A university and contract wafer line needs a load-locked batch sputtering system. It coats 150 mm silicon wafers with thin metal and insulating films in argon. Wafers must be changed without letting room air into the process chamber, dried by heat before coating, and etched clean before the first film. Nothing but their carrier may touch them. One operator loads by hand and cleans the chamber by hand. The room has no crane. No heavy part may fall if power or air fails.

The site gives 208 V three-phase power, compressed air at 4 bar, cooling water at 20 °C, argon, dry nitrogen, liquid nitrogen and a KF40 line to a roughing pump. Instruments are 19-inch rack units to EIA-310.

The maker builds vacuum equipment in short batches, with its own sheet-metal, machining and welding shop. No moulds or casting patterns will be made for this product.

| Item | Target or limit |
|---|---|
| Yearly volume | 20 |
| Wafers per load | at least 6 |
| Film materials per run | 3, changed under vacuum by the controls |
| Thickness spread over the batch | within ±10 % |
| Base pressure | 1 × 10⁻⁶ mbar or lower |
| Working pressure | argon, held steady near 0.01 mbar |
| RF power at any one target | at least 1.5 kW, 13.56 MHz |
| Floor space, doors shut, without site lines | 1900 wide × 1400 mm deep |
| Height, fully opened | 2400 mm |
| Edge the load is lifted over | 1300 mm above floor or lower |
| Clear gap for cleaning the chamber | at least 200 mm |
| Mass | 1200 kg |
| Rack space | at least 40 units |
| Supply current | 60 A per phase |

# The design

### What the batch and the room fix

Seven wafers on a 390 mm circle stand 169 mm apart (390 × sin(180°/7)), which leaves 18 mm between their 151 mm pockets. They ride on one ring pallet of 584 mm, and that pallet sizes the chamber, lock and slit. The load cases are 1 bar on every wall, a loaded pallet of 7 kg, taken as 10, at full reach, a raised head of about 195 kg, and 2 kW of RF.

Forty rack units under a 900 mm deck need three bays of 15. That gives a console 1614 mm wide, with chamber and lock on top and pumps below.

| Choice | Taken | Rejected, and why |
|---|---|---|
| Lock position | left of the chamber | Behind it: 335 + 830 + 355 = 1520 mm deep, over 1400 |
| Wafers | ring turning under small targets | Close pack standing still: each of three targets must cover 488 mm, and the chamber opening is 644 |
| Target shape | delta, wider outwards | Round: wafer edges at r 270 move 2.25 times as fast as those at r 120 and get too little film |
| Transport | two telescoping stages of 415 mm | One slide: 830 + 175 mm of overlap = 1005 mm in a 702 mm lock; the system grows to about 2010 wide, over 1900 |
| Chamber opening | head raised on a screw column | Hinged head: swung upright, its 535 mm height brings the depth to about 1490 mm |

### Passing the pallet through a slit

A chain drives the carrier, and a wire loop on each side moves the fork as far again. Vee rollers guide one side of each stage. The other side floats 2 mm, which takes up 180 K of growth; that the lamps heat the carrier less than this has to be tested. The carrier is 642 mm wide in a 648 × 44 mm slit.

A flap closes the slit from the lock side, so room air in the lock presses it shut. With the chamber vented instead, 1 bar on 660 × 54 mm pushes it open with 3.6 kN. The seal asks another 3.5 kN. At 49 mm from the shaft that is 348 N m together. The toggle actuator shuts with 300 N m, against 172 for the seal alone, and holds 1500.

The table rises 50 mm between the fork's arms and lifts the pallet off. Its flats, 544 mm apart, leave 4 mm to each arm. A welded bellows seals the lift.

### A lid for two hands

The lock lid is a 28 mm aluminium plate. Under 1 bar over a 674 mm span it bows 0.6 mm at 17 MPa (simply supported plate). It weighs 37 kg, 417 mm from the pivot: 152 N m, and about 190 N m with its arms and cover. The air cylinder pulls 2.9 kN at 4 bar on an 84 mm lever: 246 N m. With the lid fully open the lever is 53 mm: 156 N m against about 130. Check valves and an end lock hold the lid if air fails. The control program is to raise it only while both buttons are pressed. Coming down, it can crush a hand on the rim, so a two-hand relay must feed the lid's air valve, for both directions, only while both buttons are held.

### Even film under three targets

Each delta target is 61 mm above the pallet. Its magnets set a race track from r 124 to 265, against wafers from r 120 to 270. Two lobes narrow the shutter's opening to trim the film; I estimate ±7 %. An earthed shield stands 3.2 mm from each target's edge, too close for a discharge. Sputtering downwards lets wafers lie loose, but flakes can fall on them, so shields, shutter and liner come out for blasting.

### Lifting the head without a crane

The head hangs 398 mm from its column: 195 × 9.81 × 0.398 = 761 N m. The 60/54 mm column tube has a section modulus of 7290 mm³, so it sees 104 MPa, under half of S235's yield, even if the guide rod takes nothing. Driven into the upper stop on that rod with the screw's peak 6000 N, it could see about 210 MPa; the guide's share, or a lower motor limit, must be worked out before release. A Tr24×5 screw lifts with 4500 N against 1900 N of weight. Whoever cleans the chamber has both arms under that weight, and one nut holds it. A steel prop must stand between column and hoist arm before anyone reaches in, sized for the weight plus the screw's peak pull: 1900 + 6000 = 7900 N.

### Pressure, RF and water

250 sccm of argon is 4.2 mbar l/s. At 0.01 mbar that asks for 420 l/s, and the cryopump gives 1500, so a throttle vane sits in its neck. A nitrogen-cooled coil freezes out water vapour. The lock has its own turbo pump and gate, and two lamps under the parked pallet dry the wafers there.

The match sits in the head, close to the cathodes, and a selector connects one cathode or, for the etch, the table. Cooling water runs through the three cathodes in series, so one flow switch sees any blockage.

### Pieces for twenty systems a year

| Pieces | Material | Process and what it asks |
|---|---|---|
| Frame | S235 box tube | sawn, welded; mitred corners |
| Painted covers, boxes | DC01 sheet | laser, brake or roll; relieved corners |
| Rack panels | 5052 sheet | laser, painted |
| Chamber plates, flanges | 304 | turned and milled; seal faces cut from solid |
| Drum, tunnel, lock walls | 304 | laser, rolled where round, TIG |
| Lock floor, rim, fork, flap | 304 | milled from plate |
| Slide bars, flap shaft, lid pins | 17-4PH | milled or turned |
| Table, lock lid, lift plates | 6061 | milled |
| Pallet | molybdenum | laser, milled pockets |
| Cathode cups; lids | OFHC copper, 304; 430 | milled, rolled, brazed; laser |
| Insulators | PEEK, PTFE, phenolic laminate | turned, milled |
| Ram, guide rod, lift posts | C45 | turned, chromed; lift posts hardened and ground |
| Match conductors | copper | bent tube, folded strip |

Bought in: pumps, valves, gauges, motors, cylinders, bearings, chain, capacitors, magnets, RF generator, instruments and seals. Large joints use FKM O-rings; those between plates and drum are squeezed 23 %.

### Order of assembly

1. Weld and coat the frame; fit deck, switchgear and hoist.
2. Weld and leak-test chamber and lock.
3. Set the chamber on the deck; hang the table drive.
4. Fit transport and flap in the lock, bolt it to the tunnel, add the lid.
5. Hang the pumps and foreline.
6. Build the head aside and lower it on.
7. Fit rack units; wire, pipe, test, close the covers.

### Check against the brief

| Target | Verdict |
|---|---|
| 20 a year | not shown: no moulds or patterns, but the shop's hours per system have to be worked out |
| 6 wafers | met: 7 |
| 3 materials, changed under vacuum | **missed as wired**, see below |
| ±10 % | to be tested; ±7 % estimated |
| 1 × 10⁻⁶ mbar | to be tested; designed for 7 × 10⁻⁷ |
| Steady near 0.01 mbar | to be tested |
| 1.5 kW RF | to be tested; the 2 kW generator leaves 0.5 kW for losses |
| 1900 × 1400 mm | met: about 1710 × 1220, over viewports and lid hoses |
| 2400 mm high | met: 2034 with the head raised |
| 1300 mm edge | met: 1153 |
| 200 mm gap | met: about 240 under the raised shutter |
| 1200 kg | met: 1038 kg dry |
| 40 rack units | met: 45 |
| 60 A | met: 44.5 A on the fullest phase |
| Nothing falls | to be tested: self-locking screws, lid lock |
| Only the carrier touches wafers | met inside the system: fork and table bear on the pallet, which is 2.3 mm thick under each wafer |
| Room air kept out; wafers dried | to be tested |
| Wafers etched clean before the first film | **missed as wired**, see below |

Weak spots. The model that follows lacks the changes that the first four ask for, and can't be released until it has them:

- **Head prop.** Missed: one nut alone holds the raised head over the cleaner's arms. The prop's shape, its seats on column and arm, and a place to keep it have still to be worked out.
- **Lid relay.** Missed: only the control program reads the lid's buttons, so a fault in it can bring the lid down on a hand. The two-hand relay needs buttons with changeover contacts, a place, as no gap on the mains rail is over 8 mm, and its contacts in the lines to both of the lid's pilot valves. All this has still to be worked out.

- **Selector interlock.** The selector's position sensor sits in the loop that also feeds the motors. Leaving a contact cuts the drive and strands the wiper between two targets, or between the table and the first target after the etch. The sensor needs its own relay, in the RF loop alone. That takes a ninth core to the head, whose cable has eight, and a changed relay board, both still to be worked out.
- **Motor drivers.** The driver chips have no heat vias under them. By estimate they run far above 150 °C at rated load, so the boards must change before release. Their copper and vias have to be laid out anew and tried at rated load.
- **No bias sputtering.** RF goes to a target or to the table, never to both.

design.py (build123d, millimetres) builds the pieces and their assembly, and ends with product, the parts list, where each made piece names the folder of its shop programs. Its other words: bodies: what moves as one, the first standing still; joins: how the copies of a body hold; joints: a tree, each at 0 in the pose drawn; stops: copies that meet at the end of a range; loops: pins that close a linkage; couples: gears, screws, belts and cables; springs: their two ends; cables: drawn only; order: each copy with the way it comes from, and how far; show: about six seconds of the product at work; bends: pressed aside as the other moves; yearly: how many are made in a year; spec: the ratings, loads, sizes and flows of such a product; drives: what moves each axis; tools: tool points with their payload; unit: two parts of one bought reducer or screw; harnesses: wires and cables with their ends, holds and runs, cut to length. Part 1 of 9:

FILE: design.py
"""Load-locked batch sputtering system: console, load lock, process chamber and cathode head."""

import math
from collections import namedtuple
from contextlib import contextmanager
from functools import partial

from build123d import *


# ---- Console
UNIT, RACK_W, RACK_HOLES, PANEL_T = 44.45, 482.6, 465, 3  # EIA-310 rack, 19 inch
BAY = 513
BAR_D, BAR_W, BAR_WALL = 50, 25, 3  # box tube of the frame
INNER_X = 1.5 * BAY + BAR_W / 2
OUTER_X = INNER_X + BAR_W
FRONT_Y, REAR_Y, DECK_Z, DECK_T = -15, 1030, 900, 2
UNDER_DECK = DECK_Z - DECK_T
SLOPE, KNEE_Z, SIDE_KNEE_Z = 25, 610, 606
SIN, COS = math.sin(math.radians(SLOPE)), math.cos(math.radians(SLOPE))
BROW_Y = FRONT_Y + (DECK_Z - SIDE_KNEE_Z) * SIN / COS
POST_Z, SILL_Z = 10, 47
SILL_TOP, RAIL_Z = SILL_Z + BAR_D, UNDER_DECK - BAR_D
SLEEVE_Z = RAIL_Z - 2  # the bolts' sleeves stand proud of the beams, for their weld
SLOPE_START, SLOPE_END, SLOPE_UNITS = 25, 308, 5  # along the slope, from the knee
LIP_START, LIP_PROUD = 275, 10
RACK_Y, RACK_TOP, RACK_UNITS, KNEE_RAIL_Z = 25, 543, 10, 546
FRONT_SILL_Y, FRONT_RAIL_Y, BACK_Y = 25, 150, REAR_Y - BAR_D
POST_X = [BAY * k for k in (-1.5, -0.5, 0.5, 1.5)]
FOOT_X = (-740, -BAY / 2, BAY / 2, 740)
COVER_T, COVER_GAP, TAB_REACH = 2, 3, 33
SIDE_SCREWS = [(y, z) for z in (DECK_Z - BAR_D - TAB_REACH, SILL_TOP + TAB_REACH) for y in (190, 960)]  # y, z
REAR_POST_X = (-470, -245)
REAR_SCREW_Z = (RAIL_Z - TAB_REACH, SILL_TOP + TAB_REACH)
REAR_PANELS = {"Breaker panel": (-780, -484.5), "Utility panel": (-455.5, -259.5), "Rear cover": (-230.5, 780)}
BREAKER_X, MAIN_BREAKER, BRANCH_BREAKERS = -630, (637, 132, 105), (356, 148, 312)  # z, width, height
UTILITIES = {"Target union": [(-312, 655), (-312, 608)], "Small union": [(-401, 656), (-401, 607), (-312, 323)], "Air union": [(-312, 557)],
             "Purge valve": [(-401, 536)], "Water union": [(-312, 480), (-312, 402)]}
UNION_D = {"Target union": 16, "Small union": 16, "Air union": 20, "Purge valve": 16, "Water union": 30}
POWER_BOX = (-780, -485, 832, 770)  # left, right, front, top
MAINS_RAIL, MAINS_RAIL_L, MAINS_RAIL_SCREWS = (BREAKER_X, 215), 280, [(-120, 0), (120, 0)]  # x, z
GEAR_BOX, GEAR_LIP, GEAR_SPLIT = (-777, -487, 684, 99, 360), 20, -695  # round the rail: left, right, front, floor, roof
RAIL_GEAR = {"Mains terminals": -100, "Main contactor": -35, "Safety relay": 20, "Control supply": 90}  # along the rail
RAIL_CASES = {"Mains terminals": (72, 56, 54, 42, 9), "Main contactor": (55, 114, 137, 98, 3), "Safety relay": (45, 99, 120, 85, 8),
              "Control supply": (85, 125, 135, 122, 8)}  # wide, high, deep, shoulder, poles
CONTROL_PLATE, SERVICE_PLATE, PLATE_LIP, CONTROL_Y, REST_T = (260, 550), (340, 460), 20, 700, 6
STARTER_AT, FLOW_AT, FILTER_AT, ISLAND_AT, FLOW_SWITCHES = (70, 160), (-10, 188), (-95, 150), (65, 120), [(-90, -60), (20, -60)]
TEES, TEE_SCREW, TEE_H = [(-30, 203), (105, -30)], (0, 13), 24  # air and nitrogen, on the service plate

# ---- Chamber; its frame has z on the table's axis
AXIS_X, AXIS_Y = 345, 520
PLATE_D, PLATE_T, RING_T, RING_BORE = 711, 25, 15, 644
DRUM_D, DRUM_WALL, DRUM_H = 690, 6, 240
FLOOR_Z = DECK_Z + PLATE_T
DRUM_Z = FLOOR_Z + RING_T
LID_Z = DRUM_Z + DRUM_H + RING_T
HEAD_Z = LID_Z + PLATE_T
DRUM_SEAL = (664, 9, 5.4)  # groove: circle, width, depth
SLIM_W, SLIM_D, WIDE_W, WIDE_D = 4.6, 2.7, 6.6, 4.1  # O-ring grooves
GROOVES = {3.53: SLIM_W, 5.33: WIDE_W}
BEAM_OFF = 290
PORT_Z, PORT_R, PORT_ANGLES, PORT_TUBE, PORT_WALL = 1120, 398, (-90, -60), 101.6, 2
NIPPLE_L = 222
CF = {100: (152, 20, 16, 8.4, 130.3, 120.6, 115.3), 40: (70, 12.7, 6, 6.7, 58.7, 48.3, 41.9)}  # outside, thick, holes, hole, circle, recess, knife
CF_GAP, CF_SOCKET, KNIFE_DEPTH, KNIFE_ANGLE, KNIFE_ROOT = 0.7, 8, 0.65, 20, 0.75
KF = {25: (40, 26.2, 28, 50), 40: (55, 41.2, 44.5, 65), 50: (75, 52.2, 57, 70)}  # outside, recess, hub, valve axis to face
KF_GAP, KF_L, KF_SOCKET, LINE_D, LINE_WALL, LINE_BEND = 3.9, 18, 6, 38.1, 1.6, 57
VALVES = {"Chamber roughing": 40, "Lock roughing": 50, "Backing": 25}
ASA_D, ASA_T, ASA_CIRCLE, NECK_D, NECK_WALL = 279.4, 22, 241.3, 203.2, 3  # 6 inch ASA
ISO_D, ISO_T, ISO_CIRCLE, ISO_RECESS, ISO_DEPTH = 165, 12, 145, 102, 4.5  # ISO-F 100
LOCK_GATE_T, LOCK_GATE_STROKE, LOCK_GATE_TURN = 60, 110, -45
PUMP_OFF, ASA_Z, GATE_T, GATE_STROKE, THROTTLE_Z = 215, 780, 80, 215, 856
ROUGH_Y, CHAMBER_ROUGH_X, LOCK_ROUGH_X, HEADER_Z = 430, 130, -260, 756
TRAP_X, TRAP_Y, TRAP_TOP, TRAP_H, BRANCH_Z = 0, 880, 556, 200, 650
BOSS_L, SHAFT_D, SHAFT_PLAY, SHAFT_END, COUPLING_SCREWS = 76, 12, 0.04, 43, (35, 57)  # shaft seals
INDEX_Z, INDEX_SEAT = 47, 19.2  # a sensor there stands 0.7 off the coupling, and sees its notch
COPPER_D, COPPER_WALL, COPPER_BEND, CRYO_L, CRYO_PORT, CRYO_PORT_DROP = 19.05, 1, 38, 330, (90, 105), 350
G8, G4, SENSOR = (9.73, 0.907), (13.16, 1.337), (8, 1)  # diameter and pitch of G1/8, G1/4 and M8 x 1
GAUGE_PORTS, ARGON_PORT, VENT_PORT, ROUGH_GAUGE_PORT = [(200, -10), (190, -130)], (120, -230), (-120, -230), (-190, -190)
PORT_SEAT = (18, 1.9)  # of the O-ring 12 x 2.5 under the hexagon of a G1/8 stem, squeezed 24%
HOSE_GAP, HOSE_WALL, HOSE_L = 10, 7, 70  # rubber sleeve in the foreline
HALF_NIPPLE_L, GLAND_L, ARGON_VALVE_L, SOCKET = 60, 43, 57, 10
FACE_SEAL, FACE_SEAL_GAP = (14.29, 1.411), 0.7  # face seal 1/4
COLD_D, COLD_WALL, COLD_R, COLD_GAP, COLD_BEND, COLD_Z, COLD_LEG = 10, 1, 215, 50, 25, 965, 140  # nitrogen coil
WELL_D, WELL_WALL, WELL_L = 20, 1, 80  # its feedthroughs
LINER_D, LINER_H = 642, 235  # it passes under the shutter of the raised head
SMALL_MOTOR, LARGE_MOTOR = (60, 36, 70, 4, 8, 32), (90, 60, 104, 6, 15, 38)  # square, gearhead, circle, screw, shaft, shaft length

# ---- Table, drawn at its top
TABLE_D, TABLE_FLATS, TABLE_T, TABLE_TOP, TABLE_LIFT = 584, 544, 28, 1100, 50
PALLET_BORE, PALLET_T, WAFER_D, WAFER_CIRCLE, WAFERS, POCKET_DEPTH = 160, 3, 150, 390, 7, 0.7
HUB_D, HUB_T, HUB_NECK, HUB_BORE_L, HUB_WEB, TABLE_INSULATOR_T = 120, 30, 13, 20, 5.5, 15
SLEEVE_L, SLEEVE_COLLAR, SLEEVE_COLLAR_D, TABLE_SEAT, TABLE_CAP_D = 29, 5, 22, 8, 130
LOAD_WASHER_T, CLAMP_SPRING_H, CLAMP_SCREW_L = 3, 3.6, 55  # each screw is set to 4 kN: 27 MPa on the PEEK, and 0.05 of creep costs an eighth of it
CLAMP_REACH = CLAMP_SCREW_L - LOAD_WASHER_T - CLAMP_SPRING_H
HUB_Z = TABLE_TOP - TABLE_T - TABLE_INSULATOR_T - HUB_T
SPINDLE_D, SPINDLE_Z = 40, 641
CARRIAGE_Z, CARRIAGE_T, HOUSING_H, BELLOWS_L, BELLOWS_FLANGE_T = 728, 15, 100, 45, 12
HOUSING_Z = CARRIAGE_Z + CARRIAGE_T
BEARING_W, BEARING_GAP = 15, 32
LIFT_BASE_Z, LIFT_POSTS, LIFT_SCREW = 625, [(-95, 0), (95, 0)], (-70, -88)
LIFT_BASE_TOP, BALL_BUSH_L, BELLOWS_D, BELLOWS_BORE = LIFT_BASE_Z + CARRIAGE_T, 80, 76, 51
LIFT_POST_RUN = TABLE_LIFT + BALL_BUSH_L
MODULE, WHEEL_TEETH, PINION_TEETH, GEAR_Z, GEAR_W = 1.5, 90, 40, 709, 8
TABLE_FLOOR_T, CHANNEL_W, CHANNEL_DEPTH, CHANNEL_START, CHANNEL_RADII, CHANNEL_TURN = 5, 10, 9, 7.5, (130, 185, 240), 80
STEM_D, STEM_Z, STEM_BORE, STEM_BORE_X, STEM_HEAD, STEM_HEAD_T, STEM_HEAD_R = 20, 534, 6, 5.5, 42, 8, 8
UNION_ANGLE, UNION_POST, UNION_POST_W, UNION_Z, UNION_H, UNION_PLATE_T = -45, (99, 3.8), 20, 538, 60, 20
UNION_D_OUT, UNION_SPIGOT, UNION_SPIGOT_H, CAN_FLANGE, HOOD_BORE, STEM_HOOD_H, UNION_SEAT = 76, 70, 8, 110, 56, 48, 12
UNION_SEALS, UNION_PORTS, UNION_SCREWS, CAN_SCREWS = (8, 31, 54), (19.5, 42.5), [(-19, 0), (19, 0)], [(0, -46), (0, 46)]
RESONATOR, RESONATOR_H, RESONATOR_STUD, RESONATOR_SCREWS = (-200, -56, -40, 40), 42, (-75, 0), [(-112, -23), (-112, 23)]
UNION_TOP = UNION_Z + UNION_H + UNION_PLATE_T
HOOD_D, EARTH_RING_SCREWS, SOCKET_ROOM = 80, 71, 25
LEAF_T, HOME_SENSOR, LIFT_FRONT, SENSOR_BAR_X, SENSOR_BAR_T = 0.5, (-52, 0), -135, 70, 8
PINION_Y = -MODULE * (WHEEL_TEETH + PINION_TEETH) / 2

# ---- Load lock; its frame lies on the floor, at the valve seat, on the carrier's middle line
LOCK_AT = (-100, AXIS_Y, 985)
LOCK_L, LOCK_FRONT, LOCK_REAR, LOCK_H, LOCK_WALL = 712, -360, 384, 148, 10
LOCK_FLOOR_T, RIM_T, LOCK_LEDGE, END_T = 20, 19, 8, 22
RIM_TOP = LOCK_H + RIM_T
LOCK_STAND_H = LOCK_AT[2] - LOCK_FLOOR_T - DECK_Z
LOCK_STANDS = [(x, y) for x in (-640, -80) for y in (-260, 280)]
MOUTH, MOUTH_CORNER = (-681, -15, -324, 350), 30
LID, LID_T, LID_COVER_H = (-693, 9, -337, 363), 28, 25
LID_FLOAT, SHOULDER_L = 2.5, 40  # the lid hangs so far under its arms, and finds its own seat
END_PORT_Z, END_PORT_OUT, SIGHT_CAP = 77, 46, (-148, 63)
LOCK_PUMP, LOCK_PUMP_Z = (-500, 222), 632
GAUGE_X, GAUGE_Y, GAUGE_Z, GAUGE_TOP, GAUGE_NIPPLE = -618, 442, 75, 187, 46
SLIT_W, SLIT_LOW, SLIT_HIGH = 648, 61, 105
SLIT, END_PLATE, END_CORNER, END_CHAMFER = (-SLIT_W / 2, SLIT_W / 2, SLIT_LOW, SLIT_HIGH), (LOCK_FRONT - 10, LOCK_REAR + 10, -LOCK_FLOOR_T, RIM_TOP), 6, 2
TUNNEL_W, TUNNEL_LOW, TUNNEL_HIGH, TUNNEL_T, TUNNEL_WALL = 660, 37, 137, 8, 6
DRUM_X = AXIS_X - LOCK_AT[0]
TUNNEL_BOLTS = [(y, z) for y in range(-300, 301, 120) for z in (18, 154)]
SIGHT_AT, SIGHT_LEAN = (194, -304, 176), 45
HINGE_X, PIVOT, TAIL, RAM_FOOT, LID_SWING = -341, (430, 230), (515, 230), (465, -60), 55  # y, z
HOOD_W, HOOD_FRONT, HOOD_REAR, HOOD_H, THIN = 208, 128, 545, 40, 1.5
ARM_T, CHEEK_T = 20, 16
PIN_D, HINGE_BUSH_D, ROD_EYE_W = 20, 24, 26  # the cylinder's 3.1 kN bend the tail pin with 185 MPa, a quarter of its yield
ARM_X = HOOD_W / 2 - THIN - ARM_T / 2
CHEEK_X = ARM_X - (ARM_T + CHEEK_T) / 2 - 0.5
ARM_SCREWS, HOOD_SCREWS = (170, 330), (150, 300)
RAM_L = math.dist(TAIL, RAM_FOOT)
PLINTH = (-792, -55, 179, 900)
VALVE_BOX = (-800, -580, 916, 1000, 226)
# Transport
STAGE, CARRIER_REAR, SLIDE_L, FORK_L = 415, -697, 590, 452
PALLET_X = DRUM_X - 2 * STAGE
ROLLER_Z, RAIL_Y, SLIDE_Y, SLIDE_W, SLIDE_H, FORK_IN, FORK_OUT, FORK_H = 79, 323, 312, 18, 28, 276, 301, 20
RAIL_ROLLERS, FORK_ROLLERS, PULLEYS, FORK_BACK, FORK_CORNER = (37, 231, 425, 579), (9, 165), (12, 578), 10, 10
TRACK_FLOOR, TRACK_HALF, VEE_Y, VEE_DEPTH, SIDE_FLOAT = 4, 8.03, 6.5, 1.5, 2  # vee rollers guide one side of each stage; the other floats, by 180 K of its growth
CROSS_SCREWS, DOG_AT = (30, 50), (47, -28.3)
DOG_W, DOG_DROP, LINK_T, LINK_SCREW_Z = 16, 6, 0.8, 12
CHAIN_PITCH, SPROCKET_TEETH, CHAIN_SPAN, IDLER_X, CHAIN_Z = 6.35, 16, 72, -675, 30
SPROCKET_R = CHAIN_PITCH / 2 / math.sin(math.pi / SPROCKET_TEETH)
DRIVER_X = IDLER_X + CHAIN_SPAN * CHAIN_PITCH
TAKE_UP, IDLER_SCREWS, IDLER_SLIDE_T = (-2, 5), [(24, 0), (42, 0)], 10  # the idler's slide takes up 1% of the chain's length
CHAIN_GUIDE, CHAIN_GUIDE_T, CHAIN_GUIDE_FOOT = (IDLER_X + 60, DRIVER_X - 16), 2.5, 22
CHAIN_GUIDE_Z, CHAIN_GUIDE_SCREWS = CHAIN_Z + 1.5 - CHAIN_GUIDE_T, [(CHAIN_GUIDE[0] + 7, 0), (CHAIN_GUIDE[1] - 7, 0)]
STOP_R = 8
CARRIER_STOPS = [(CARRIER_REAR + DOG_AT[0] + x, -30) for x in (-10 - STOP_R, STAGE + 10 + STOP_R)]
RAIL_H, RAIL_W, RAIL_T, RAIL_L = 90, 40, 10, 587
RAIL_SCREWS = (60, RAIL_L / 2, RAIL_L - 60)
WIRE_R, FORK_ANCHOR, RAIL_ANCHOR, ANCHOR_H = 8, 30, 560, 10
LAMPS, LAMP_Z, LAMP_L, REFLECTOR_SCREWS = [(PALLET_X, -110), (PALLET_X, 110)], 30, 355, [(-120, 0), (120, 0)]
LOCK_VENT, LOCK_GAUGE, LAMP_FEED, FEED_PIN = (-340, -200), (-410, -200), (-470, -200), 22
COUPLE_Z, COUPLE_REACH = 46, 75  # the tips of the thermocouples, between the front lamp and the pallet
# The flap's seal asks 3.5 kN, and 1 bar from the chamber's side 3.6 kN, each 49 from the shaft: the toggle shuts with 300 N m and holds past centre
FLAP_AXIS, FLAP_W, FLAP_LOW, FLAP_HIGH, FLAP_T, FLAP_ARMS, FLAP_SWING = (-22, 34), 672, 51, 115, 10, (-240, 0, 240), 90
FLAP_SHAFT_D, FLAP_SQUARE, FLAP_HUB_D, FLAP_ARM_W, FLAP_BUSH, FLAP_BOSS_L, FLAP_BOSS_HOLE = 30, 24, 40, 24, (34, 20), 68, 36
FLAP_BLOCKS = [y - (FLAP_ARM_W + FLAP_BUSH[1]) / 2 - 0.5 for y in FLAP_ARMS]
FLAP_GAP, FLAP_ARM_T, FLAP_HOLDS, FLAP_SPRING_H, FLAP_SCREW_L = 1, 17, (-16, 16), 2, 25  # the flap rocks on a screw in each arm; these take up the shaft's twist, and press with 2 kN each
DOVETAIL, TOGGLE_T, TOGGLE_CIRCLE, TOGGLE_SOCKET = (3.3, 5.6), 78, 88, 50
FLAP_FLATS = FLAP_SQUARE - 0.2  # the shaft's square slides into the actuator's; the arms' screws take up its half degree of play

# ---- Head
HEAD_R, SHELL_T, SHELL_Z, HEAD_TOP = 362, 2, 1223, 1730
SEAMS, SEAM_GAP = (-43, 28, 152, 223), 0.1  # degrees
SPLIT_Z, FACE_Y, SILL_HIGH, SILL_LOW = 1448, -268, 1405, 1362
FACE_HALF = math.sqrt(HEAD_R**2 - FACE_Y**2)
CAGE_T, RIB_T = 15, 12
RIB_H = HEAD_TOP - SHELL_T - HEAD_Z - CAGE_T
RIBS, LEFT_RIB_TURN = {"Front rib": (-46, -37), "Right rear rib": (24, 31), "Left rear rib": (144, 157)}, -97
SCREW_ROWS = (1243, 1399, 1555, 1711)
SHELL_SCREWS = [(a, z) for a in (-41.5, 26.5, 154, 221.5) for z in SCREW_ROWS] + [(a, z) for a in (29.5, 146) for z in (1248, 1326, 1404)] + [(270, 1228)]
SHELL_PLUGS = [(a, z) for a in (-28, -16) for z in (1402, 1428)]
BOX_HALF, BOX_REAR, INLET_BOX = 247, 420, (310, 268, 380, 1535)
CONTROL_Z, TITLE_Z, TITLE_H, HEAD_PANEL_W = 1542, 1684, 68, 474
CATHODES, DELTA, DELTA_R = (75, 195, 315), [(112, 0), (250, -75), (250, 75)], 35
DARK_SPACE, TARGET_Z, TARGET_T, INSULATOR_T, COLLAR_T, CATHODE_LID_T = 3.2, 1164, 6, 10, 10, 12
BACKING_T, JACKET_T, SKIRT_T, MAGNET_H, WATER_PORTS, STRAP_SCREW = 13, 3, 2, 55, [(205, 0), (255, 0)], (95, 0)
CATHODE_TOP = HEAD_Z + INSULATOR_T + COLLAR_T + CATHODE_LID_T
CATHODE_SEAL, CATHODE_RIM = 8.7, 32  # out from the target
OUTER_POLE, INNER_POLE = (-6, -16), -43  # in from the target's edge: the race track is a delta from r 124 to 265, at 37 to 53 mT
SHUTTER_Z, SHUTTER_D, SHUTTER_HOME = 1146, 630, CATHODES[0] - 60  # at home its opening lies midway between two targets
SHAPER_D, SHAPERS = 200, [(135, -143), (135, 143)]  # two lobes narrow the opening, and even the film to 7% either way
FAN_AT, FAN_W, FAN_T, FAN_SCREWS = (0, 76), 60, 25, [(-25, 25), (25, -25)]  # over the coil
MATCH_Z, CAPACITORS, CAPACITOR_H, TUNER_Z = 1420, [(110, 60), (-110, 60)], 115, 1606
MATCH_TOP, CAPACITOR_SCREWS = MATCH_Z + 10, 40
COIL_D, COIL_R, COIL_PITCH, COIL_TURNS, COIL_LEG, LUG_T, STRAP_T, STRAP_W = 6, 30, 14, 6, 50, 2, 1, 20  # 1.15 microhenry
SELECTOR_R, SELECTOR_WAYS, CONTACT_H, WIPER_RISE = 50, (*CATHODES, 255), 20, 4  # the last way is the table's
TUNER_POSTS = [(x, y) for x in (-170, 170) for y in (-25, 95)]
COUPLING_Z, COUPLING_WEB, SLIP_HUB, TUNER_SCREWS = 3, (18, 36), 20, ((9, 7), (16, 42), (9, 52))  # above the capacitor; each screw's radius and height
MATCH_HALF, MATCH_FRONT, MATCH_REAR, MATCH_TIE, TABLE_LEAD_Z = 185, -115, 135, (-60, 1510), MATCH_TOP + 15  # the screen round the match
RETURN_W, RETURN_DROP, BOND_W, BOND_Y, BOND_FOOT = 32, 21, 40, 23, 18  # a strap from the jack to the screen, and a tongue from there to the top plate
CAM_T, CAM_Z, CAM_SCREWS, CAM_SENSOR_SEAT = 3, TUNER_Z - 7.5, [(0, -10), (0, 10)], 5
# Hoist
HOIST_R, HOIST_LIFT, COLUMN_D, COLUMN_BORE, COLUMN_TOP, RAM_D = 398, 300, 60, 54, 1257, 50
BOSS_D, BOSS_Z, BOSS_TOP, ARM_W = 108, 1315, 1396, 90
SHELF_Z, SHELF_T, YOKE_T, COLUMN_FOOT_T, RAM_Z, RAM_TOP, HOIST_BAY = 500, 15, 10, 25, 640, 1380, 110
COLUMN_Z = SHELF_Z + SHELF_T + COLUMN_FOOT_T
GUIDE_AT, GUIDE_TOP, GUIDE_D, GUIDE_BOSS = (340, 290), 1097, 40, (76, 1245, 1372)
GUIDE_R, GUIDE_ANGLE = math.hypot(*GUIDE_AT), math.degrees(math.atan2(GUIDE_AT[1], GUIDE_AT[0]))
GUIDE_BUSH_L = 40
GUIDE_ROD_Z = GUIDE_TOP - GUIDE_BUSH_L - HOIST_LIFT
GUIDE_POST_Z = GUIDE_ROD_Z - 27  # the rod's stop never leaves the post
HOIST_BOLTS, GUIDE_BOLTS, BOLT_GRIP = [(x, y) for x in (278, 318) for y in (-28, 28)], [(298, 0), (321, 0)], 116
NUT_SKIRT, NUT_SPIGOT, NUT_LOCK_L, ROD_PLAY = 65, 30, 10, 0.04
LOST_MOTION, RAM_KEY_ANGLE, RAM_KEY_Z, RAM_KEY_DEPTH = 6, 60, BOSS_Z + 35, 3  # the ram sinks on in the arm once the head lies on its seal
RAM_KEY = (8.1, RAM_KEY_Z - RAM_Z, RAM_KEY_Z - RAM_Z + LOST_MOTION)  # width, and the centres of its ends
HOIST_SENSORS = [RAM_Z - NUT_SKIRT + z for z in (-LOST_MOTION / 2, HOIST_LIFT - 3)]  # they see the edge of the nut's skirt

# ---- Controls: the hole that each takes, and where they sit on each panel
CUTOUTS = {"Toggle switch": 6.2, "Red lamp": 5.2, "Green lamp": 5.2, "Pilot lamp": 10, "Test jack": 8, "Small dial": 10.2, "Large dial": 10.2, "Key switch": 19,
           "Push button": 12, "Lid button": 22, "Stop button": 22, "Edge meter": (54, 13), "Upright meter": (20, 38), "Rocker switch": (19, 13),
           "Timer display": (96, 32), "Keypad": (72, 58), "Heat controller": (45, 92), "Ammeter": (76, 80), "Gauge controller": (200, 112),
           "Pressure controller": (226, 76)}
MIMIC_LAMPS = [(-91, 22), (-76, 9), (-55, 22), (-36, 16), (-20, 22), (2, 9), (26, 16), (114, 38)]
# name: row, bay, top unit, units, finish, chassis, controls
RACK_PANELS = {
    "Lock panel": ("slope", -1, 0, 3, "#d6d4c8 paint", True,
                   [("Edge meter", -172, 15), ("Toggle switch", -196, -28), ("Key switch", 162, 4), *[("Toggle switch", 128, y) for y in (-28, -6, 16)],
                    *[("Green lamp", x, y) for x, y in MIMIC_LAMPS], *[("Green lamp", x, -28) for x in (-76, -46, -16, 14, 46)],
                    *[("Toggle switch", x, -50) for x in (-106, -76, -46, 46)], *[("Red lamp", x, y) for x in (-16, 14, 76, 88) for y in (-42, -54)]]),
    "Timer panel": ("slope", -1, 3, 2, "#c2c1b4 paint", True, [("Small dial", -162, -8), ("Timer display", 0, 9), ("Keypad", 142, 3)]),
    "Pump panel": ("slope", 0, 0, 3, "#d6d4c8 paint", True,
                   [("Edge meter", -172, 15), ("Toggle switch", -196, -28), ("Key switch", 137, 4), ("Upright meter", 184, 4), ("Push button", 186, -38),
                    *[("Toggle switch", 101, y) for y in (-28, -6, 16)], *[("Green lamp", x, y) for x, y in ((-76, 16), (-28, 16), (-76, -6), (139, 45))],
                    *[("Green lamp", x, -26) for x in (-128, -103, -54, -32, -10, 14, 40)], *[("Toggle switch", x, -48) for x in (-128, -103, -54)],
                    *[("Red lamp", x, y) for x in (-79, -28, 20, 45) for y in (-42, -54)]]),
    "Table panel": ("slope", 1, 0, 2, "#c3cabb paint", True, [("Large dial", 0, -2), ("Toggle switch", -172, 14), ("Green lamp", 76, -24)]),
    "Heater panel": ("rack", -1, 3, 3, "#b9b59c paint", True,
                     [("Heat controller", -98, -2), ("Ammeter", 163, -6), ("Pilot lamp", 83, 36), ("Push button", 64, -6), ("Push button", 99, -6),
                      ("Toggle switch", 62, -44), ("Toggle switch", 97, -44)]),
    "Pressure panel": ("rack", 0, 0, 3, "#d8d4bc paint", False, [("Pressure controller", 0, 0)]),
    "Gauge switch panel": ("rack", 0, 3, 2, "#c9c6ae paint", False, [("Toggle switch", 120, -8)]),
    "Speed panel": ("rack", 1, 0, 3, "#c9c6ae paint", True, [("Toggle switch", -94, 0), ("Pilot lamp", -14, 0), ("Large dial", 88, 0), ("Toggle switch", 160, 0)]),
    "Gauge panel": ("rack", 1, 3, 3, "#c9c6ae paint", False, [("Gauge controller", 0, 0)]),
    "Gas panel": ("rack", 1, 6, 2, "#c9c6ae paint", False, [("Large dial", x, 2) for x in (-138, 0, 138)]),
    "Vent panel": ("rack", 1, 8, 2, "#c9c6ae paint", False, [("Small dial", 110, 10)]),
}
HEAD_CONTROLS = [("Large dial", -92, 28), ("Large dial", 90, 28), ("Large dial", 182, -53), ("Small dial", -182, -48), ("Push button", 136, -52),
                 *[("Rocker switch", x, y) for x, y in ((-182, 28), (0, 28), (182, 28), (182, -7), (-78, -39))], *[("Test jack", x, 2) for x in (-201, -183, -165)],
                 *[("Edge meter", x, y) for x, y in ((-200, 72), (0, -39), (78, -39), (-78, -69), (0, -69), (78, -69))]]
DIAL_SCALES = {"Speed panel": (11, 300), "Table panel": (5, 300), "Head control panel": (7, 180)}  # ticks, degrees
SCALE_R, TICK_L, TICK_W, TICK_DEPTH = 25, 5, 1, 0.3
PLINTH_CONTROLS = [("Pilot lamp", -324, 0), ("Lid button", -283, 0), ("Stop button", 28, 0), ("Lid button", 287, 0)]
CHASSIS_W, CHASSIS_DEPTH, CHASSIS_SCREW_X = 446, {2: 150, 3: 250}, 211
CHASSIS_COVER_SCREWS, GENERATOR_JACK = [(-190, 0), (190, 0)], (150, 60, -440)

# ---- Boards and cable trays
BOARD_T, MIMIC_T, STANDOFF_H, STANDOFF_HOLE, BOARD_HOLE, PLUG_WINDOW = 2, 1.6, 6, 5.4, 4, (98, 36)
TOGGLE_DEPTH, TOGGLE_PITCH, LAMP_PITCH, LAMP_LEADS, KEY_WINDOW = 13, 4.7, 2.54, 12, 30
BOARDS = {"Control board": (210, 70, [(x, y) for x in (-54, 54) for y in (-21, 21)]),
          "Relay board": (156, 200, [(x, y) for x in (-50, 50) for y in (-90, 0, 90)]),
          "Head board": (240, 84, [(x, y) for x in (-105, 0, 105) for y in (-36, 36)])}  # wide, high, standoffs
RELAY_BOARD_AT, HEAD_BOARD_AT, PLATE_WAYS = (-42, -62), (0, 136), [(85, -10), (85, -90)]
MIMIC_OUTLINES = {"Lock panel": (-204, -136, 140, -59, -12, 46), "Pump panel": (-204, -136, 148, -59, -12, 54)}  # left, step, right, low, step, high
MIMIC_JACKS = {"Lock panel": (108, -6), "Pump panel": (82, -6)}
TRAY_W, TRAY_H, LONG_TRAY, SHORT_TRAY, TRAY_PITCH, CROSS_TRAY = 90, 50, 1220, 400, 25, (425, 342)  # y, z
SUPPLY_D, MAINS_HOLE, INLET_SCREWS, HELIUM_WINDOW = 24, (-318, 169), [(-9, 55), (14, 33)], (AXIS_X, 270)
BOX_WAYS, TABLE_JACK = [(-100, 383), (160, 380)], (60, 392)  # in the floor of the head's rear box
HOSE_BRIDGE = (215, 1570)  # x, z on its rear wall

# Each socket of a board: its place, the side that it looks to, and the net on each pin, with - for an open one. An odd number of pins stands in one row.
BUS = "+24V GND +24M GND BUS_A BUS_B"
HEAD_BUS = BUS + " COVER3 COVERS - -"  # ten ways, so that it fits neither a motor's socket nor the generator's
MIMIC_NETS = "+5V GND P1 P2 P3 P4"  # clock, lamp data, latch, toggle data
HEAD_MOTORS = ("tune", "shutter", "selector", "load")
JACKS = {
    "Control board": {
        "J1": (-39, 8, -1, BUS), "J2": (-22, 8, -1, BUS), "J3": (-3, 8, -1, "MA MB +5V GND ENC_A ENC_B GND GND"),
        "J4": (16, 8, -1, "+24M GND OUT3 IN5 AIN2 GND"), "J5": (30, 8, -1, "+24M OUT1"), "J6": (41, 8, -1, "+24V OUT2"),
        **{f"J{7 + k}": (16 * k - 40, -8, -1, f"+24V IN{k + 1} GND GND") for k in range(4)},
        "J11": (24, -8, -1, "TC GND TC_HEAT GND"), "J12": (40, -8, -1, "AIN1 GND +5V"),
        "J13": (-20, 27, 1, "+5V GND +24V LAMP METER1 METER2 POT IN6 " + " ".join(f"P{k}" for k in range(1, 11)))},
    "Relay board": {
        "J1": (-28, -88, 1, "+24IN GND"), "J2": (-6, -88, 1, "+24V GND +24V RUN -"), "J3": (12, -88, 1, BUS), "J4": (32, -88, 1, HEAD_BUS),
        "J5": (0, -68, 1, " ".join(f"V{k}" for k in range(1, 11)) + " +24M +24M"), "J6": (-30, 88, 1, "UP DOWN GND"),
        "J7": (-58, -20, 1, "LOOP_A LOOP_B RF_A RF_B FORWARD REFLECTED GND GND"),
        **{f"J{8 + k}": (-60, 70 - 18 * k, 1, f"+24V IN{k + 1} GND GND") for k in range(2)},
        **{f"J{10 + k}": (60, 72 - 18 * k, 1, f"+24V IN{2 * k + 3} GND IN{2 * k + 4}") for k in range(4)},
        "J14": (60, -50, 1, "+24V FLOW1 - -"), "J15": (60, -68, 1, "FLOW1 WATER"),
        "J16": (60, -32, 1, "+24V COVER1"), "J17": (-60, -50, 1, "COVER1 COVER2"), "J18": (-60, -68, 1, "COVER2 COVER3")},
    "Head board": {
        "J1": (102, 18, 1, HEAD_BUS), "J2": (105, 2, 1, "COVER3 COVERS GND"), "J3": (-105, 16, 1, "+24V IN1 GND GND"),
        **{f"J{4 + k}": (69 - 46 * k, 32, 1, f"MA{k + 1} MB{k + 1} +5V GND ENC_A{k + 1} ENC_B{k + 1} GND GND") for k in range(len(HEAD_MOTORS))},
        "J8": (32, -33, 1, " ".join(["+5V GND"] + [f"{net}{k + 1}" for net, count in (("POT", 4), ("P", 6), ("METER", 6), ("TEST", 3)) for k in range(count)] + ["GND"]))},
}


# ======================================================================== Features that many pieces share
LOW, HIGH = (Align.CENTER, Align.CENTER, Align.MIN), (Align.CENTER, Align.CENTER, Align.MAX)
CUT = Mode.SUBTRACT
UP, DOWN, LEFT, RIGHT, FRONT, BACK = (0, 0, 1), (0, 0, -1), (-1, 0, 0), (1, 0, 0), (0, -1, 0), (0, 1, 0)
FLIP = Rot(180, 0, 0)


def polar(radius, angle):
    return radius * math.cos(math.radians(angle)), radius * math.sin(math.radians(angle))


def ring_of(count, circle, start=0, about=(0, 0)):
    return [(about[0] + x, about[1] + y) for x, y in (polar(circle / 2, start + 360 * k / count) for k in range(count))]


def corners(x, y):
    return [(a * x, b * y) for a in (-1, 1) for b in (-1, 1)]


def facing(point, way):
    """A place whose z points the given way; its y points up where it can."""
    level = Vector(UP).cross(Vector(way))
    return Plane(point, x_dir=level if level.length > 0.01 else RIGHT, z_dir=way).location


def radial(radius, angle, z):
    return facing((*polar(radius, angle), z), (*polar(1, angle), 0))


def block(x0, x1, y0, y1, z0, z1, mode=Mode.ADD, r=0):
    with BuildSketch(Plane.XY.offset(z0)) as outline:
        with Locations(((x0 + x1) / 2, (y0 + y1) / 2)):
            if r:
                RectangleRounded(abs(x1 - x0), abs(y1 - y0), r)
            else:
                Rectangle(abs(x1 - x0), abs(y1 - y0))
    extrude(outline.sketch, amount=z1 - z0, dir=UP, mode=mode)


def slab(width, depth, z0, z1, mode=Mode.ADD, r=0, at=(0, 0)):
    block(at[0] - width / 2, at[0] + width / 2, at[1] - depth / 2, at[1] + depth / 2, z0, z1, mode, r)


def disc(d, z0, z1, at=((0, 0),), mode=Mode.ADD):
    with Locations(*[(x, y, z0) for x, y in at]):
        Cylinder(d / 2, z1 - z0, align=LOW, mode=mode)


def drill(d, z0, z1, at=((0, 0),)):
    disc(d, z0, z1, at, CUT)


def cross_drill(d, depth, *places):
    """Holes that run from each place against its z."""
    with Locations(*places):
        Cylinder(d / 2, depth, align=HIGH, mode=CUT)


def countersink(d, z, at):
    """For a screw of ISO 10642, in the face at z."""
    with Locations(*[(x, y, z) for x, y in at]):
        Cone(d / 2, 1.12 * d, 0.62 * d, align=HIGH, mode=CUT)


def hexagon(flats, z0, z1, mode=Mode.ADD):
    with BuildSketch(Plane.XY.offset(z0)) as outline:
        RegularPolygon(flats / 2, 6, major_radius=False)
    extrude(outline.sketch, amount=z1 - z0, mode=mode)


def turned(*profile, mode=Mode.ADD, start=0, arc=360):
    """Revolves a profile of (radius, z) about z."""
    with BuildSketch(Plane.XZ.rotated((0, 0, start))) as section:
        Polygon(*profile, align=None)
    revolve(section.sketch, axis=Axis.Z, revolution_arc=arc, mode=mode)


def sleeve(outside, bore, z0, z1, mode=Mode.ADD, start=0, arc=360):
    turned((bore / 2, z0), (outside / 2, z0), (outside / 2, z1), (bore / 2, z1), mode=mode, start=start, arc=arc)


def prism(points, z0, z1, plane=Plane.XY, mode=Mode.ADD):
    with BuildSketch(plane.offset(z0)) as outline:
        Polygon(*points, align=None)
    extrude(outline.sketch, amount=z1 - z0, dir=plane.z_dir, mode=mode)


def folded(points, t, z0, z1, plane=Plane.XY, bend=1):
    """A sheet bent at the points with an inside radius of so many thicknesses; the metal lies to the left of the line."""
    line = [Vector(p) for p in points]
    ways = [(b - a).normalized() for a, b in zip(line, line[1:])]
    lefts = [Vector(-w.Y, w.X) for w in ways]
    other = [p + (a + b) * (t / (1 + a.dot(b))) for p, a, b in zip(line, lefts[:1] + lefts, lefts + lefts[-1:])]
    with BuildSketch(plane.offset(z0)) as section:
        Polygon(*line, *other[::-1], align=None)
        for p, q, a, b in zip(line[1:], other[1:], ways, ways[1:]):
            inner, outer = (q, p) if a.cross(b).Z > 0 else (p, q)
            fillet(section.vertices().sort_by_distance(inner)[0], bend * t)
            fillet(section.vertices().sort_by_distance(outer)[0], (bend + 1) * t)
    extrude(section.sketch, amount=z1 - z0, dir=plane.z_dir)


def pan(width, depth, height, t):
    """A sheet with its four edges folded down to z = 0 and its corners relieved."""
    x, y, relief = width / 2, depth / 2, 2 * t
    folded([(x, 0), (x, height), (-x, height), (-x, 0)], t, relief - y, y - relief, Plane.XZ)
    folded([(y, 0), (y, height), (-y, height), (-y, 0)], t, relief - x, x - relief, Plane.YZ)


def track(width, depth, r, band, z0, z1, mode=Mode.ADD, at=(0, 0)):
    """A band along a rounded rectangle: an O-ring's groove, or the ring in it."""
    with BuildSketch(Plane.XY.offset(z0)) as outline:
        with Locations(at):
            RectangleRounded(width + band, depth + band, r + band / 2)
            RectangleRounded(width - band, depth - band, r - band / 2, mode=CUT)
    extrude(outline.sketch, amount=z1 - z0, mode=mode)


def delta(grow, z0, z1, mode=Mode.ADD, hollow=None, angles=(0,)):
    """The target's outline, grown all round."""
    with BuildSketch(*[Plane.XY.offset(z0).rotated((0, 0, a)) for a in angles]) as outline:
        core = Polygon(*DELTA, align=None, mode=Mode.PRIVATE)
        offset(core, DELTA_R + grow, mode=Mode.ADD)
        if hollow is not None:
            offset(core, DELTA_R + hollow, mode=CUT)
    extrude(outline.sketch, amount=z1 - z0, dir=UP, mode=mode)


def round_delta(grow):
    """Six places round the target: at its corners, then along its sides."""
    points = [Vector(p) for p in DELTA]
    sides = list(zip(points, points[1:] + points[:1]))
    outs = [(b - a).normalized().cross(Vector(UP)) for a, b in sides]
    spots = [p + (outs[k] + outs[k - 1]).normalized() * (DELTA_R + grow) for k, p in enumerate(points)]
    spots += [(a + b) / 2 + out * (DELTA_R + grow) for (a, b), out in zip(sides, outs)]
    return [(p.X, p.Y) for p in spots]


def at_cathodes(spots):
    return [turned_by(a, p) for a in CATHODES for p in spots]


def gear_teeth(teeth, z0, z1):
    """Involute teeth of 20 degrees with 0.1 backlash; one tooth points along x."""
    pitch = MODULE * teeth / 2
    base, root, tip = pitch * math.cos(math.radians(20)), pitch - 1.25 * MODULE, pitch + MODULE

    def half(radius):
        involute = [math.tan(a) - a for a in (math.radians(20), math.acos(min(base / radius, 1)))]
        return math.degrees((math.pi * MODULE / 2 - 0.1) / (2 * pitch) + involute[0] - involute[1])

    with BuildLine(mode=Mode.PRIVATE) as tooth:
        ThreePointArc(*[polar(r, -half(r)) for r in (root, pitch, tip)])
        Line(polar(tip, -half(tip)), polar(tip, half(tip)))
        ThreePointArc(*[polar(r, half(r)) for r in (tip, pitch, root)])
        Line(polar(root, half(root)), polar(root, 360 / teeth - half(root)))
    with BuildSketch(Plane.XY.offset(z0)) as outline:
        make_face([edge.rotate(Axis.Z, 360 * k / teeth) for k in range(teeth) for edge in tooth.edges()])
    extrude(outline.sketch, amount=z1 - z0, dir=UP)


def tube(outside, bore, length):
    with BuildPart() as piece:
        sleeve(outside, bore, 0, length)
    return piece.part


def centre_line(points, bend=LINE_BEND):
    with BuildLine() as path:
        FilletPolyline(*points, radius=bend)
    return path.wire()


def pipe(*points, d=LINE_D, wall=LINE_WALL, bend=LINE_BEND):
    """Tube that is bent at the points."""
    swept(centre_line(points, bend), d, wall)


def swept(path, d, wall):
    with BuildSketch(Plane(path @ 0, z_dir=path % 0)) as section:
        Circle(d / 2)
        Circle(d / 2 - wall, mode=CUT)
    sweep(section.sketch, path)


def turned_by(angle, spot):
    return tuple(Vector(spot).rotate(Axis.Z, angle))[:2]


def pipe_port(thread, thick, at):
    """A tapped port in the face at z = 0 with the seat of its O-ring, and the passage through the plate."""
    drill(PORT_SEAT[0], 0, PORT_SEAT[1], at)
    drill(thread[0], 0, 12, at)
    drill(5, 0, thick, at)


def pillar(d, length, thread):
    """Tapped at both ends."""
    with BuildPart() as piece:
        disc(d, 0, length)
        chamfer(piece.edges().filter_by(GeomType.CIRCLE), 0.5)
        drill(thread, 0, 3 * thread)
        drill(thread, length - 3 * thread, length)
    return piece.part


def motor_holes(motor=SMALL_MOTOR, about=(0, 0)):
    return ring_of(4, motor[2], 45, about)


# ======================================================================== Sockets, terminals and hose ports of the bought units
def behind(x, y, deep):
    return facing((x, y, -deep), DOWN)


def rail_row(name, side, first, count):
    """Some of the terminals in the upper or lower row of a unit on the rail."""
    width, high, _, shoulder, poles = RAIL_CASES[name]
    pitch = width / poles
    return "ferrule", facing(((first + count / 2) * pitch - width / 2, side * high / 2, shoulder - 14), (0, side, 0)), count, pitch


def breaker_row(breaker, way, offset, count, pitch):
    _, width, height = breaker
    return "terminals", facing((way[0] * (width / 2 + 3) or offset, way[1] * (height / 2 + 3) or offset, 25), way), count, pitch


ROUND_SOCKETS = {"M8": (8, 5.6, 8), "M12": (12, 9, 10), "M17": (17, 14, 12), "M23": (23, 19, 14), "gland": (18, 9, 16), "N": (16, 8, 18),
                 "air": (12, 6, 16), "water": (14, 8, 16)}  # outside, bore, high
SHELL_SOCKETS = {"D-sub 9": (19, 11, 6), "D-sub 15": (27, 11, 6), "D-sub 25": (41, 11, 6), "C13": (31, 23, 3)}  # wide, deep, high
BRANCHES = {"RF": (LEFT, -96, 4), "hoist": (LEFT, -46, 3), "turbo": (LEFT, 4, 3), "gauge": (LEFT, 44, 3), "pressure": (LEFT, 84, 3), "flow": (LEFT, 124, 3),
            "heater": (RIGHT, -106, 3), "control": (RIGHT, -46, 3), "roughing": (RIGHT, 64, 4), "compressor": (RIGHT, 114, 4)}  # side, height, poles with earth
PILOTS = ("lid", "flap", "gate", "throttle", "backing", "lock roughing", "chamber roughing", "argon")
STATIONS = [19 * (k - 3.5) for k in range(len(PILOTS))]
# Each is its kind, its place on the unit's face, and for a row the number of poles and their pitch
SOCKETS = {
    "Gear motor": {"plug": ("M12 8", radial(27, 0, 88))},
    "Hoist motor": {"lead": ("gland", radial(42, -90, 170))},
    "Vane actuator": {"a": ("air", radial(27, 75, 52)), "b": ("air", radial(27, 105, 52)), "reeds": ("M8 4", radial(27.5, 180, 52))},

    "Flap actuator": {"a": ("air", facing((45, 20, 14), RIGHT)), "b": ("air", facing((45, 0, 14), RIGHT)), "reeds": ("M8 4", facing((45, 38, 40), RIGHT))},
    "Lock gate valve": {"air": ("air", facing((320, 11, LOCK_GATE_T / 2 + 34), BACK)), "plug": ("M12 4", facing((345, 0, LOCK_GATE_T / 2), RIGHT))},
    "Table resonator": {"RF": ("N", facing((RESONATOR[0] + 22, 20, -RESONATOR_H), DOWN))},
    "Match fan": {"lead": ("lead", facing((FAN_W / 2, -15, FAN_T - 5), RIGHT))},
    "Lid cylinder": {"a": ("air", facing((0, 75, 39), BACK)), "b": ("air", facing((0, 75, 168), BACK)), "reeds": ("M8 4", facing((0, 57, 100), BACK)),
                     "shut": ("M8 3", facing((57, 30, 150), RIGHT))},  # a contact of its own, made only while the lid is shut
    "Gate valve": {"a": ("air", facing((380, 0, GATE_T / 2 - 29), DOWN)), "b": ("air", facing((615, 0, GATE_T / 2 - 29), DOWN)),
                   "reeds": ("M8 4", facing((530, 0, GATE_T / 2 - 29), DOWN))},
    **{f"{name} valve": {"a": ("air", radial(KF[size][2] / 2 + 10, turn, -120))} for (name, size), turn in zip(VALVES.items(), (0, 0, -90))},
    "Argon valve": {"a": ("air", radial(60.8, 0, 28.5))},
    "Argon gland": {"tube": ("fitting", Pos(0, 0, GLAND_L))},
    "Vent valve": {"gas": ("air", radial(12.5, 90, 29)), "plug": ("M8 3", Pos(0, 0, 72))},
    "Thermocouple gauge": {"plug": ("M12 4", Pos(0, 0, 62))},
    "Ion gauge": {"plug": ("M17 6", Pos(0, 0, 135))},
    "Capacitance gauge": {"plug": ("D-sub 15", Pos(0, 0, 140))},
    "Mass flow controller": {"plug": ("D-sub 15", Pos(0, 0, 122) * Rot(0, 0, 90))},
    **{name: {"plug": ("M8 3", Pos(0, 0, 22))} for name in ("Position sensor", "Home sensor")},
    "Carrier sensor": {"lead": ("lead", Pos(0, 0, 22))},
    "Turbo pump": {"in": ("air", radial(65.5, -15, 120)), "out": ("air", radial(65.5, 15, 120)), "plug": ("M23 8", radial(64.5, 135, 125))},
    "Cryopump": {"diode": ("M12 4", radial(NECK_D / 2 - 0.5, 180, -280)), "cold head": ("M23 4", facing((0, 130, -CRYO_L - 140), BACK))},
    "Lamp feedthrough": {"air side": ("screw", behind(0, 0, LOCK_FLOOR_T + 35), 2, 12), "thermocouple": ("lead", facing((0, 12.45, -LOCK_FLOOR_T - 5), BACK)),
                         "limit": ("lead", facing((0, -12.45, -LOCK_FLOOR_T - 5), FRONT))},
    "Valve island": {"in": ("air", radial(81, 180, 15) * Pos(40, 0)), "on": ("air", radial(81, 0, 15) * Pos(-40, 0)), "plug": ("D-sub 25", facing((0, 55, 12.5), BACK)),
                     **{f"{name} {port}": ("air", Pos(x, y, 55)) for name, x in zip(PILOTS, STATIONS) for port, y in (("a", -17), ("b", -35)) if port == "a" or x < 0}},
    "Air filter": {"in": ("air", radial(20, 180, 24)), "out": ("air", radial(20, 0, 24))},
    "Flow switch": {"in": ("fitting", facing((0, 55, 15), BACK)), "out": ("fitting", facing((0, -55, 15), FRONT)), "plug": ("M8 3", Pos(0, 0, 62))},
    "Purge valve": {"water": ("water", facing((0, -14, -30), FRONT)), "out": ("water", behind(0, 0, 44)), "air": ("air", facing((0, 14, -36), BACK))},
    "Hose tee": {"in": ("air", radial(6, -90, 0)), "on": ("air", radial(6, 0, 0)), "off": ("air", radial(6, 180, 0))},
    "Water fitting": {"tube": ("fitting", Pos(0, 0, 21))},
    **{name: {"inner": ("fitting", behind(0, 0, 24)), "outer": ("fitting", Pos(0, 0, 22))} for name in UNION_D if name.endswith("union")},
    "RF connector": {"inner": ("solder", behind(0, 0, 28)), "outer": ("mould", Pos(0, 0, 62))},
    "Head connector": {"inner": ("solder", behind(0, 0, 18), 8, 2), "outer": ("mould", facing((0, -28, 15), FRONT))},
    "Cover switch": {"tabs": ("spade 4.8", behind(0, 0, 28) * Rot(0, 0, 90), 2, 16)},
    "Main breaker": {"line": breaker_row(MAIN_BREAKER, BACK, 0, 3, 16), "load": breaker_row(MAIN_BREAKER, FRONT, -20, 3, 16), "tap": breaker_row(MAIN_BREAKER, FRONT, 30, 1, 16)},
    "Branch breakers": {"bus": breaker_row(BRANCH_BREAKERS, FRONT, -30, 3, 16), "neutral": breaker_row(BRANCH_BREAKERS, FRONT, 30, 2, 16),
                        "tap": breaker_row(BRANCH_BREAKERS, BACK, 30, 1, 16), "earth": breaker_row(BRANCH_BREAKERS, BACK, -66, 1, 16),
                        **{name: breaker_row(BRANCH_BREAKERS, way, y, poles, 8) for name, (way, y, poles) in BRANCHES.items()}},
    "Mains terminals": {"compressor": rail_row("Mains terminals", 1, 0, 4), "roughing": rail_row("Mains terminals", 1, 5, 4)},
    "Main contactor": {"line": rail_row("Main contactor", 1, 0, 3), "load": rail_row("Main contactor", -1, 0, 3), "coil": ("terminals", facing((14, 42, 124), BACK), 2, 6)},
    "Safety relay": {"coil": rail_row("Safety relay", 1, 0, 2), "stop": rail_row("Safety relay", -1, 4, 4), "board": rail_row("Safety relay", -1, 0, 4)},
    "Control supply": {"mains": rail_row("Control supply", 1, 0, 3), "out": rail_row("Control supply", -1, 6, 2)},
    "Hoist starter": {name: ("gland", facing((x, 85, 52), BACK)) for name, x in (("coils", -28), ("motor", 15), ("mains", 35))},
    "RF generator": {"mains": ("terminals", behind(-160, -40, 440), 4, 10), "remote": ("D-sub 15", behind(80, -40, 440)), "RF": ("N", facing(GENERATOR_JACK, DOWN)),
                     "in": ("water", behind(-70, 60, 440)), "out": ("water", behind(-110, 60, 440))},
    "Heater supply": {"mains": ("terminals", behind(-170, 0, 380), 3, 10), "out": ("terminals", behind(30, 0, 380), 2, 10), "remote": ("D-sub 9", behind(130, 30, 380)),
                      "limit": ("terminals", behind(-20, 50, 380), 2, 6), "interlock": ("terminals", behind(-90, 50, 380), 2, 6)},
    "Turbo controller": {"mains": ("C13", behind(-110, -2, 200)), "pump": ("M23 8", behind(-180, -2, 200)), "remote": ("D-sub 9", behind(110, -2, 200))},
    "Gauge controller": {"mains": ("C13", behind(-70, 30, 240)), "gauge": ("M17 6", behind(70, 30, 240)), "remote": ("D-sub 9", behind(-20, 30, 240))},
    "Pressure controller": {"mains": ("C13", behind(-80, 0, 230)), "gauge": ("D-sub 15", behind(80, 0, 230)), "out": ("D-sub 9", behind(20, 0, 230))},
    "Flow controller": {"mains": ("C13", behind(-40, -10, 190)), "in": ("D-sub 9", behind(60, -10, 190)), "valve": ("D-sub 15", behind(120, -10, 190)),
                        "dials": ("D-sub 9", behind(190, -10, 190))},
    **{name: {"lugs": ("lugs", behind(0, 0, deep), poles, pitch)} for name, deep, poles, pitch in (
        ("Pilot lamp", 25, 2, 4), ("Test jack", 18, 1, 4), ("Push button", 22, 2, 5), ("Key switch", 32, 3, 5), ("Lid button", 45, 2, 8), ("Stop button", 47, 4, 5),
        ("Rocker switch", 18, 2, 7), ("Edge meter", 28, 2, 10), ("Upright meter", 35, 2, 10), ("Timer display", 40, 4, 4), ("Keypad", 14, 8, 2.54),
        ("Heat controller", 100, 4, 7), ("Ammeter", 50, 2, 14), ("Dial switch", 22, 3, 5), ("Toggle switch", TOGGLE_DEPTH, 3, TOGGLE_PITCH))},
    "Green lamp": {"lugs": ("solder", behind(0, 0, LAMP_LEADS), 2, LAMP_PITCH)},
}
LUG_H, TERMINAL_H = 4, 3


def socket_height(kind):
    return (ROUND_SOCKETS.get(kind.split()[0]) or SHELL_SOCKETS.get(kind) or [{"lugs": LUG_H, "terminals": TERMINAL_H}.get(kind, 0)])[-1]


def sockets(piece):
    """Draws them on the unit that is being built."""
    for kind, at, *row in SOCKETS[piece].values():
        high = socket_height(kind)
        poles = [at * Pos((k - (row[0] - 1) / 2) * row[1], 0, high) for k in range(row[0])] if row else []
        if kind.split()[0] in ROUND_SOCKETS:
            outside, bore, _ = ROUND_SOCKETS[kind.split()[0]]
            with Locations(at):
                Cylinder(outside / 2, high, align=LOW)
            cross_drill(bore, high - 1, at * Pos(0, 0, high))
            if kind.startswith("M"):
                with Locations(at):
                    Cylinder(bore / 2 - 1.5, high - 1, align=LOW)  # contact insert
        elif kind in SHELL_SOCKETS:
            wide, deep, _ = SHELL_SOCKETS[kind]
            wall, depth = (2.5, 17) if kind == "C13" else (1, high)
            with Locations(at * Pos(0, 0, high)):
                Box(wide, deep, high, align=HIGH)
                Box(wide - 2 * wall, deep - 2 * wall, depth, align=HIGH, mode=CUT)
                if kind == "C13":  # the blades of IEC 60320 C14
                    with Locations((-7, -2, -depth), (0, 2, -depth), (7, -2, -depth)):
                        Box(2, 4, 15, align=LOW)
        elif kind == "terminals":
            with Locations(at):
                Box(row[0] * row[1], row[1] + 4, high, align=LOW)
            cross_drill(row[1] / 2, 10, *poles)
        elif kind == "lugs":
            with Locations(*poles):
                Box(1.2, 0.8, high, align=HIGH)


# ======================================================================== Standard parts
FLATS = {4: 7, 6: 10, 8: 13, 10: 16, 16: 24, 20: 30, 30: 46}


def cap_screw(d, length):  # ISO 4762
    with BuildPart() as screw:
        disc(d, -length, 0)
        disc({4: 7, 5: 8.5, 6: 10, 8: 13, 10: 16}[d], 0, d)
        hexagon({4: 3, 5: 4, 6: 5, 8: 6, 10: 8}[d], 0.45 * d, d, CUT)
    return screw.part


def pan_screw(d, length):  # ISO 7045
    r, high = {4: (4, 3.1), 5: (4.75, 3.7), 6: (6, 4.6)}[d]
    with BuildPart() as screw:
        turned((0, -length), (d / 2, -length), (d / 2, 0), (r, 0), (r, 0.45 * high), (0.6 * r, high), (0, high))
        slab(0.9 * d, 0.2 * d, 0.4 * high, high, CUT)
        slab(0.2 * d, 0.9 * d, 0.4 * high, high, CUT)
    return screw.part


def flat_screw(d, length):  # ISO 10642
    with BuildPart() as screw:
        turned((0, -length), (d / 2, -length), (d / 2, -0.62 * d), (1.12 * d, 0), (0, 0))
        hexagon(0.625 * d, -0.44 * d, 0, CUT)
    return screw.part


def bolt(d, length):  # ISO 4017
    with BuildPart() as screw:
        disc(d, -length, 0)
        hexagon(FLATS[d], 0, {6: 4, 8: 5.3, 10: 6.4, 20: 12.5}[d])
    return screw.part


def set_screw(d, length):  # ISO 4026
    with BuildPart() as screw:
        turned((0, -length), (0.38 * d, -length), (d / 2, 0.12 * d - length), (d / 2, 0), (0, 0))
        hexagon(d / 2, -0.58 * d, 0, CUT)
    return screw.part


def stud(d, length):
    with BuildPart() as rod:
        disc(d, -length, 0)
    return rod.part


def dowel(d, length):
    with BuildPart() as pin:
        disc(d, 0, length)
    return pin.part


def nut(d, high, flats=None):
    with BuildPart() as piece:
        hexagon(flats or FLATS[d], 0, high)
        drill(d, 0, high)
    return piece.part


def o_ring(bore, cord):
    with BuildPart() as seal:
        Torus((bore + cord) / 2, cord / 2)
    return seal.part


def round_off(seal, cord):
    fillet(seal.edges().group_by(Axis.Z)[0] + seal.edges().group_by(Axis.Z)[-1], 0.42 * cord)


def laid_seal(width, depth, r, cord):
    """An O-ring stretched onto the inner wall of a rectangular groove whose floor is z = 0."""
    spare = GROOVES[cord] - cord
    with BuildPart() as seal:
        track(width - spare, depth - spare, r - spare / 2, cord, 0, cord)
        round_off(seal, cord)
    return seal.part


def motor_case(motor, length, tapped=0):
    """The mounting face lies on z = 0 and the shaft points down."""
    side, head, _, screw, shaft, _ = motor
    with BuildPart() as case:
        slab(side, side, 0, head, r=4)
        disc(side - 4, head, length)
        fillet(case.edges().group_by(Axis.Z)[-1], 4)
        drill(screw if tapped else screw + 0.5, 0, tapped or head, motor_holes(motor))
        drill(shaft + 0.1, 0, 20)
    return case.part


def motor_shaft(motor):
    d, out = motor[4:]
    with BuildPart() as shaft:
        disc(d, -out, 20)
        block(d / 2 - 1, d, -d, d, -out, -4, CUT)
    return shaft.part
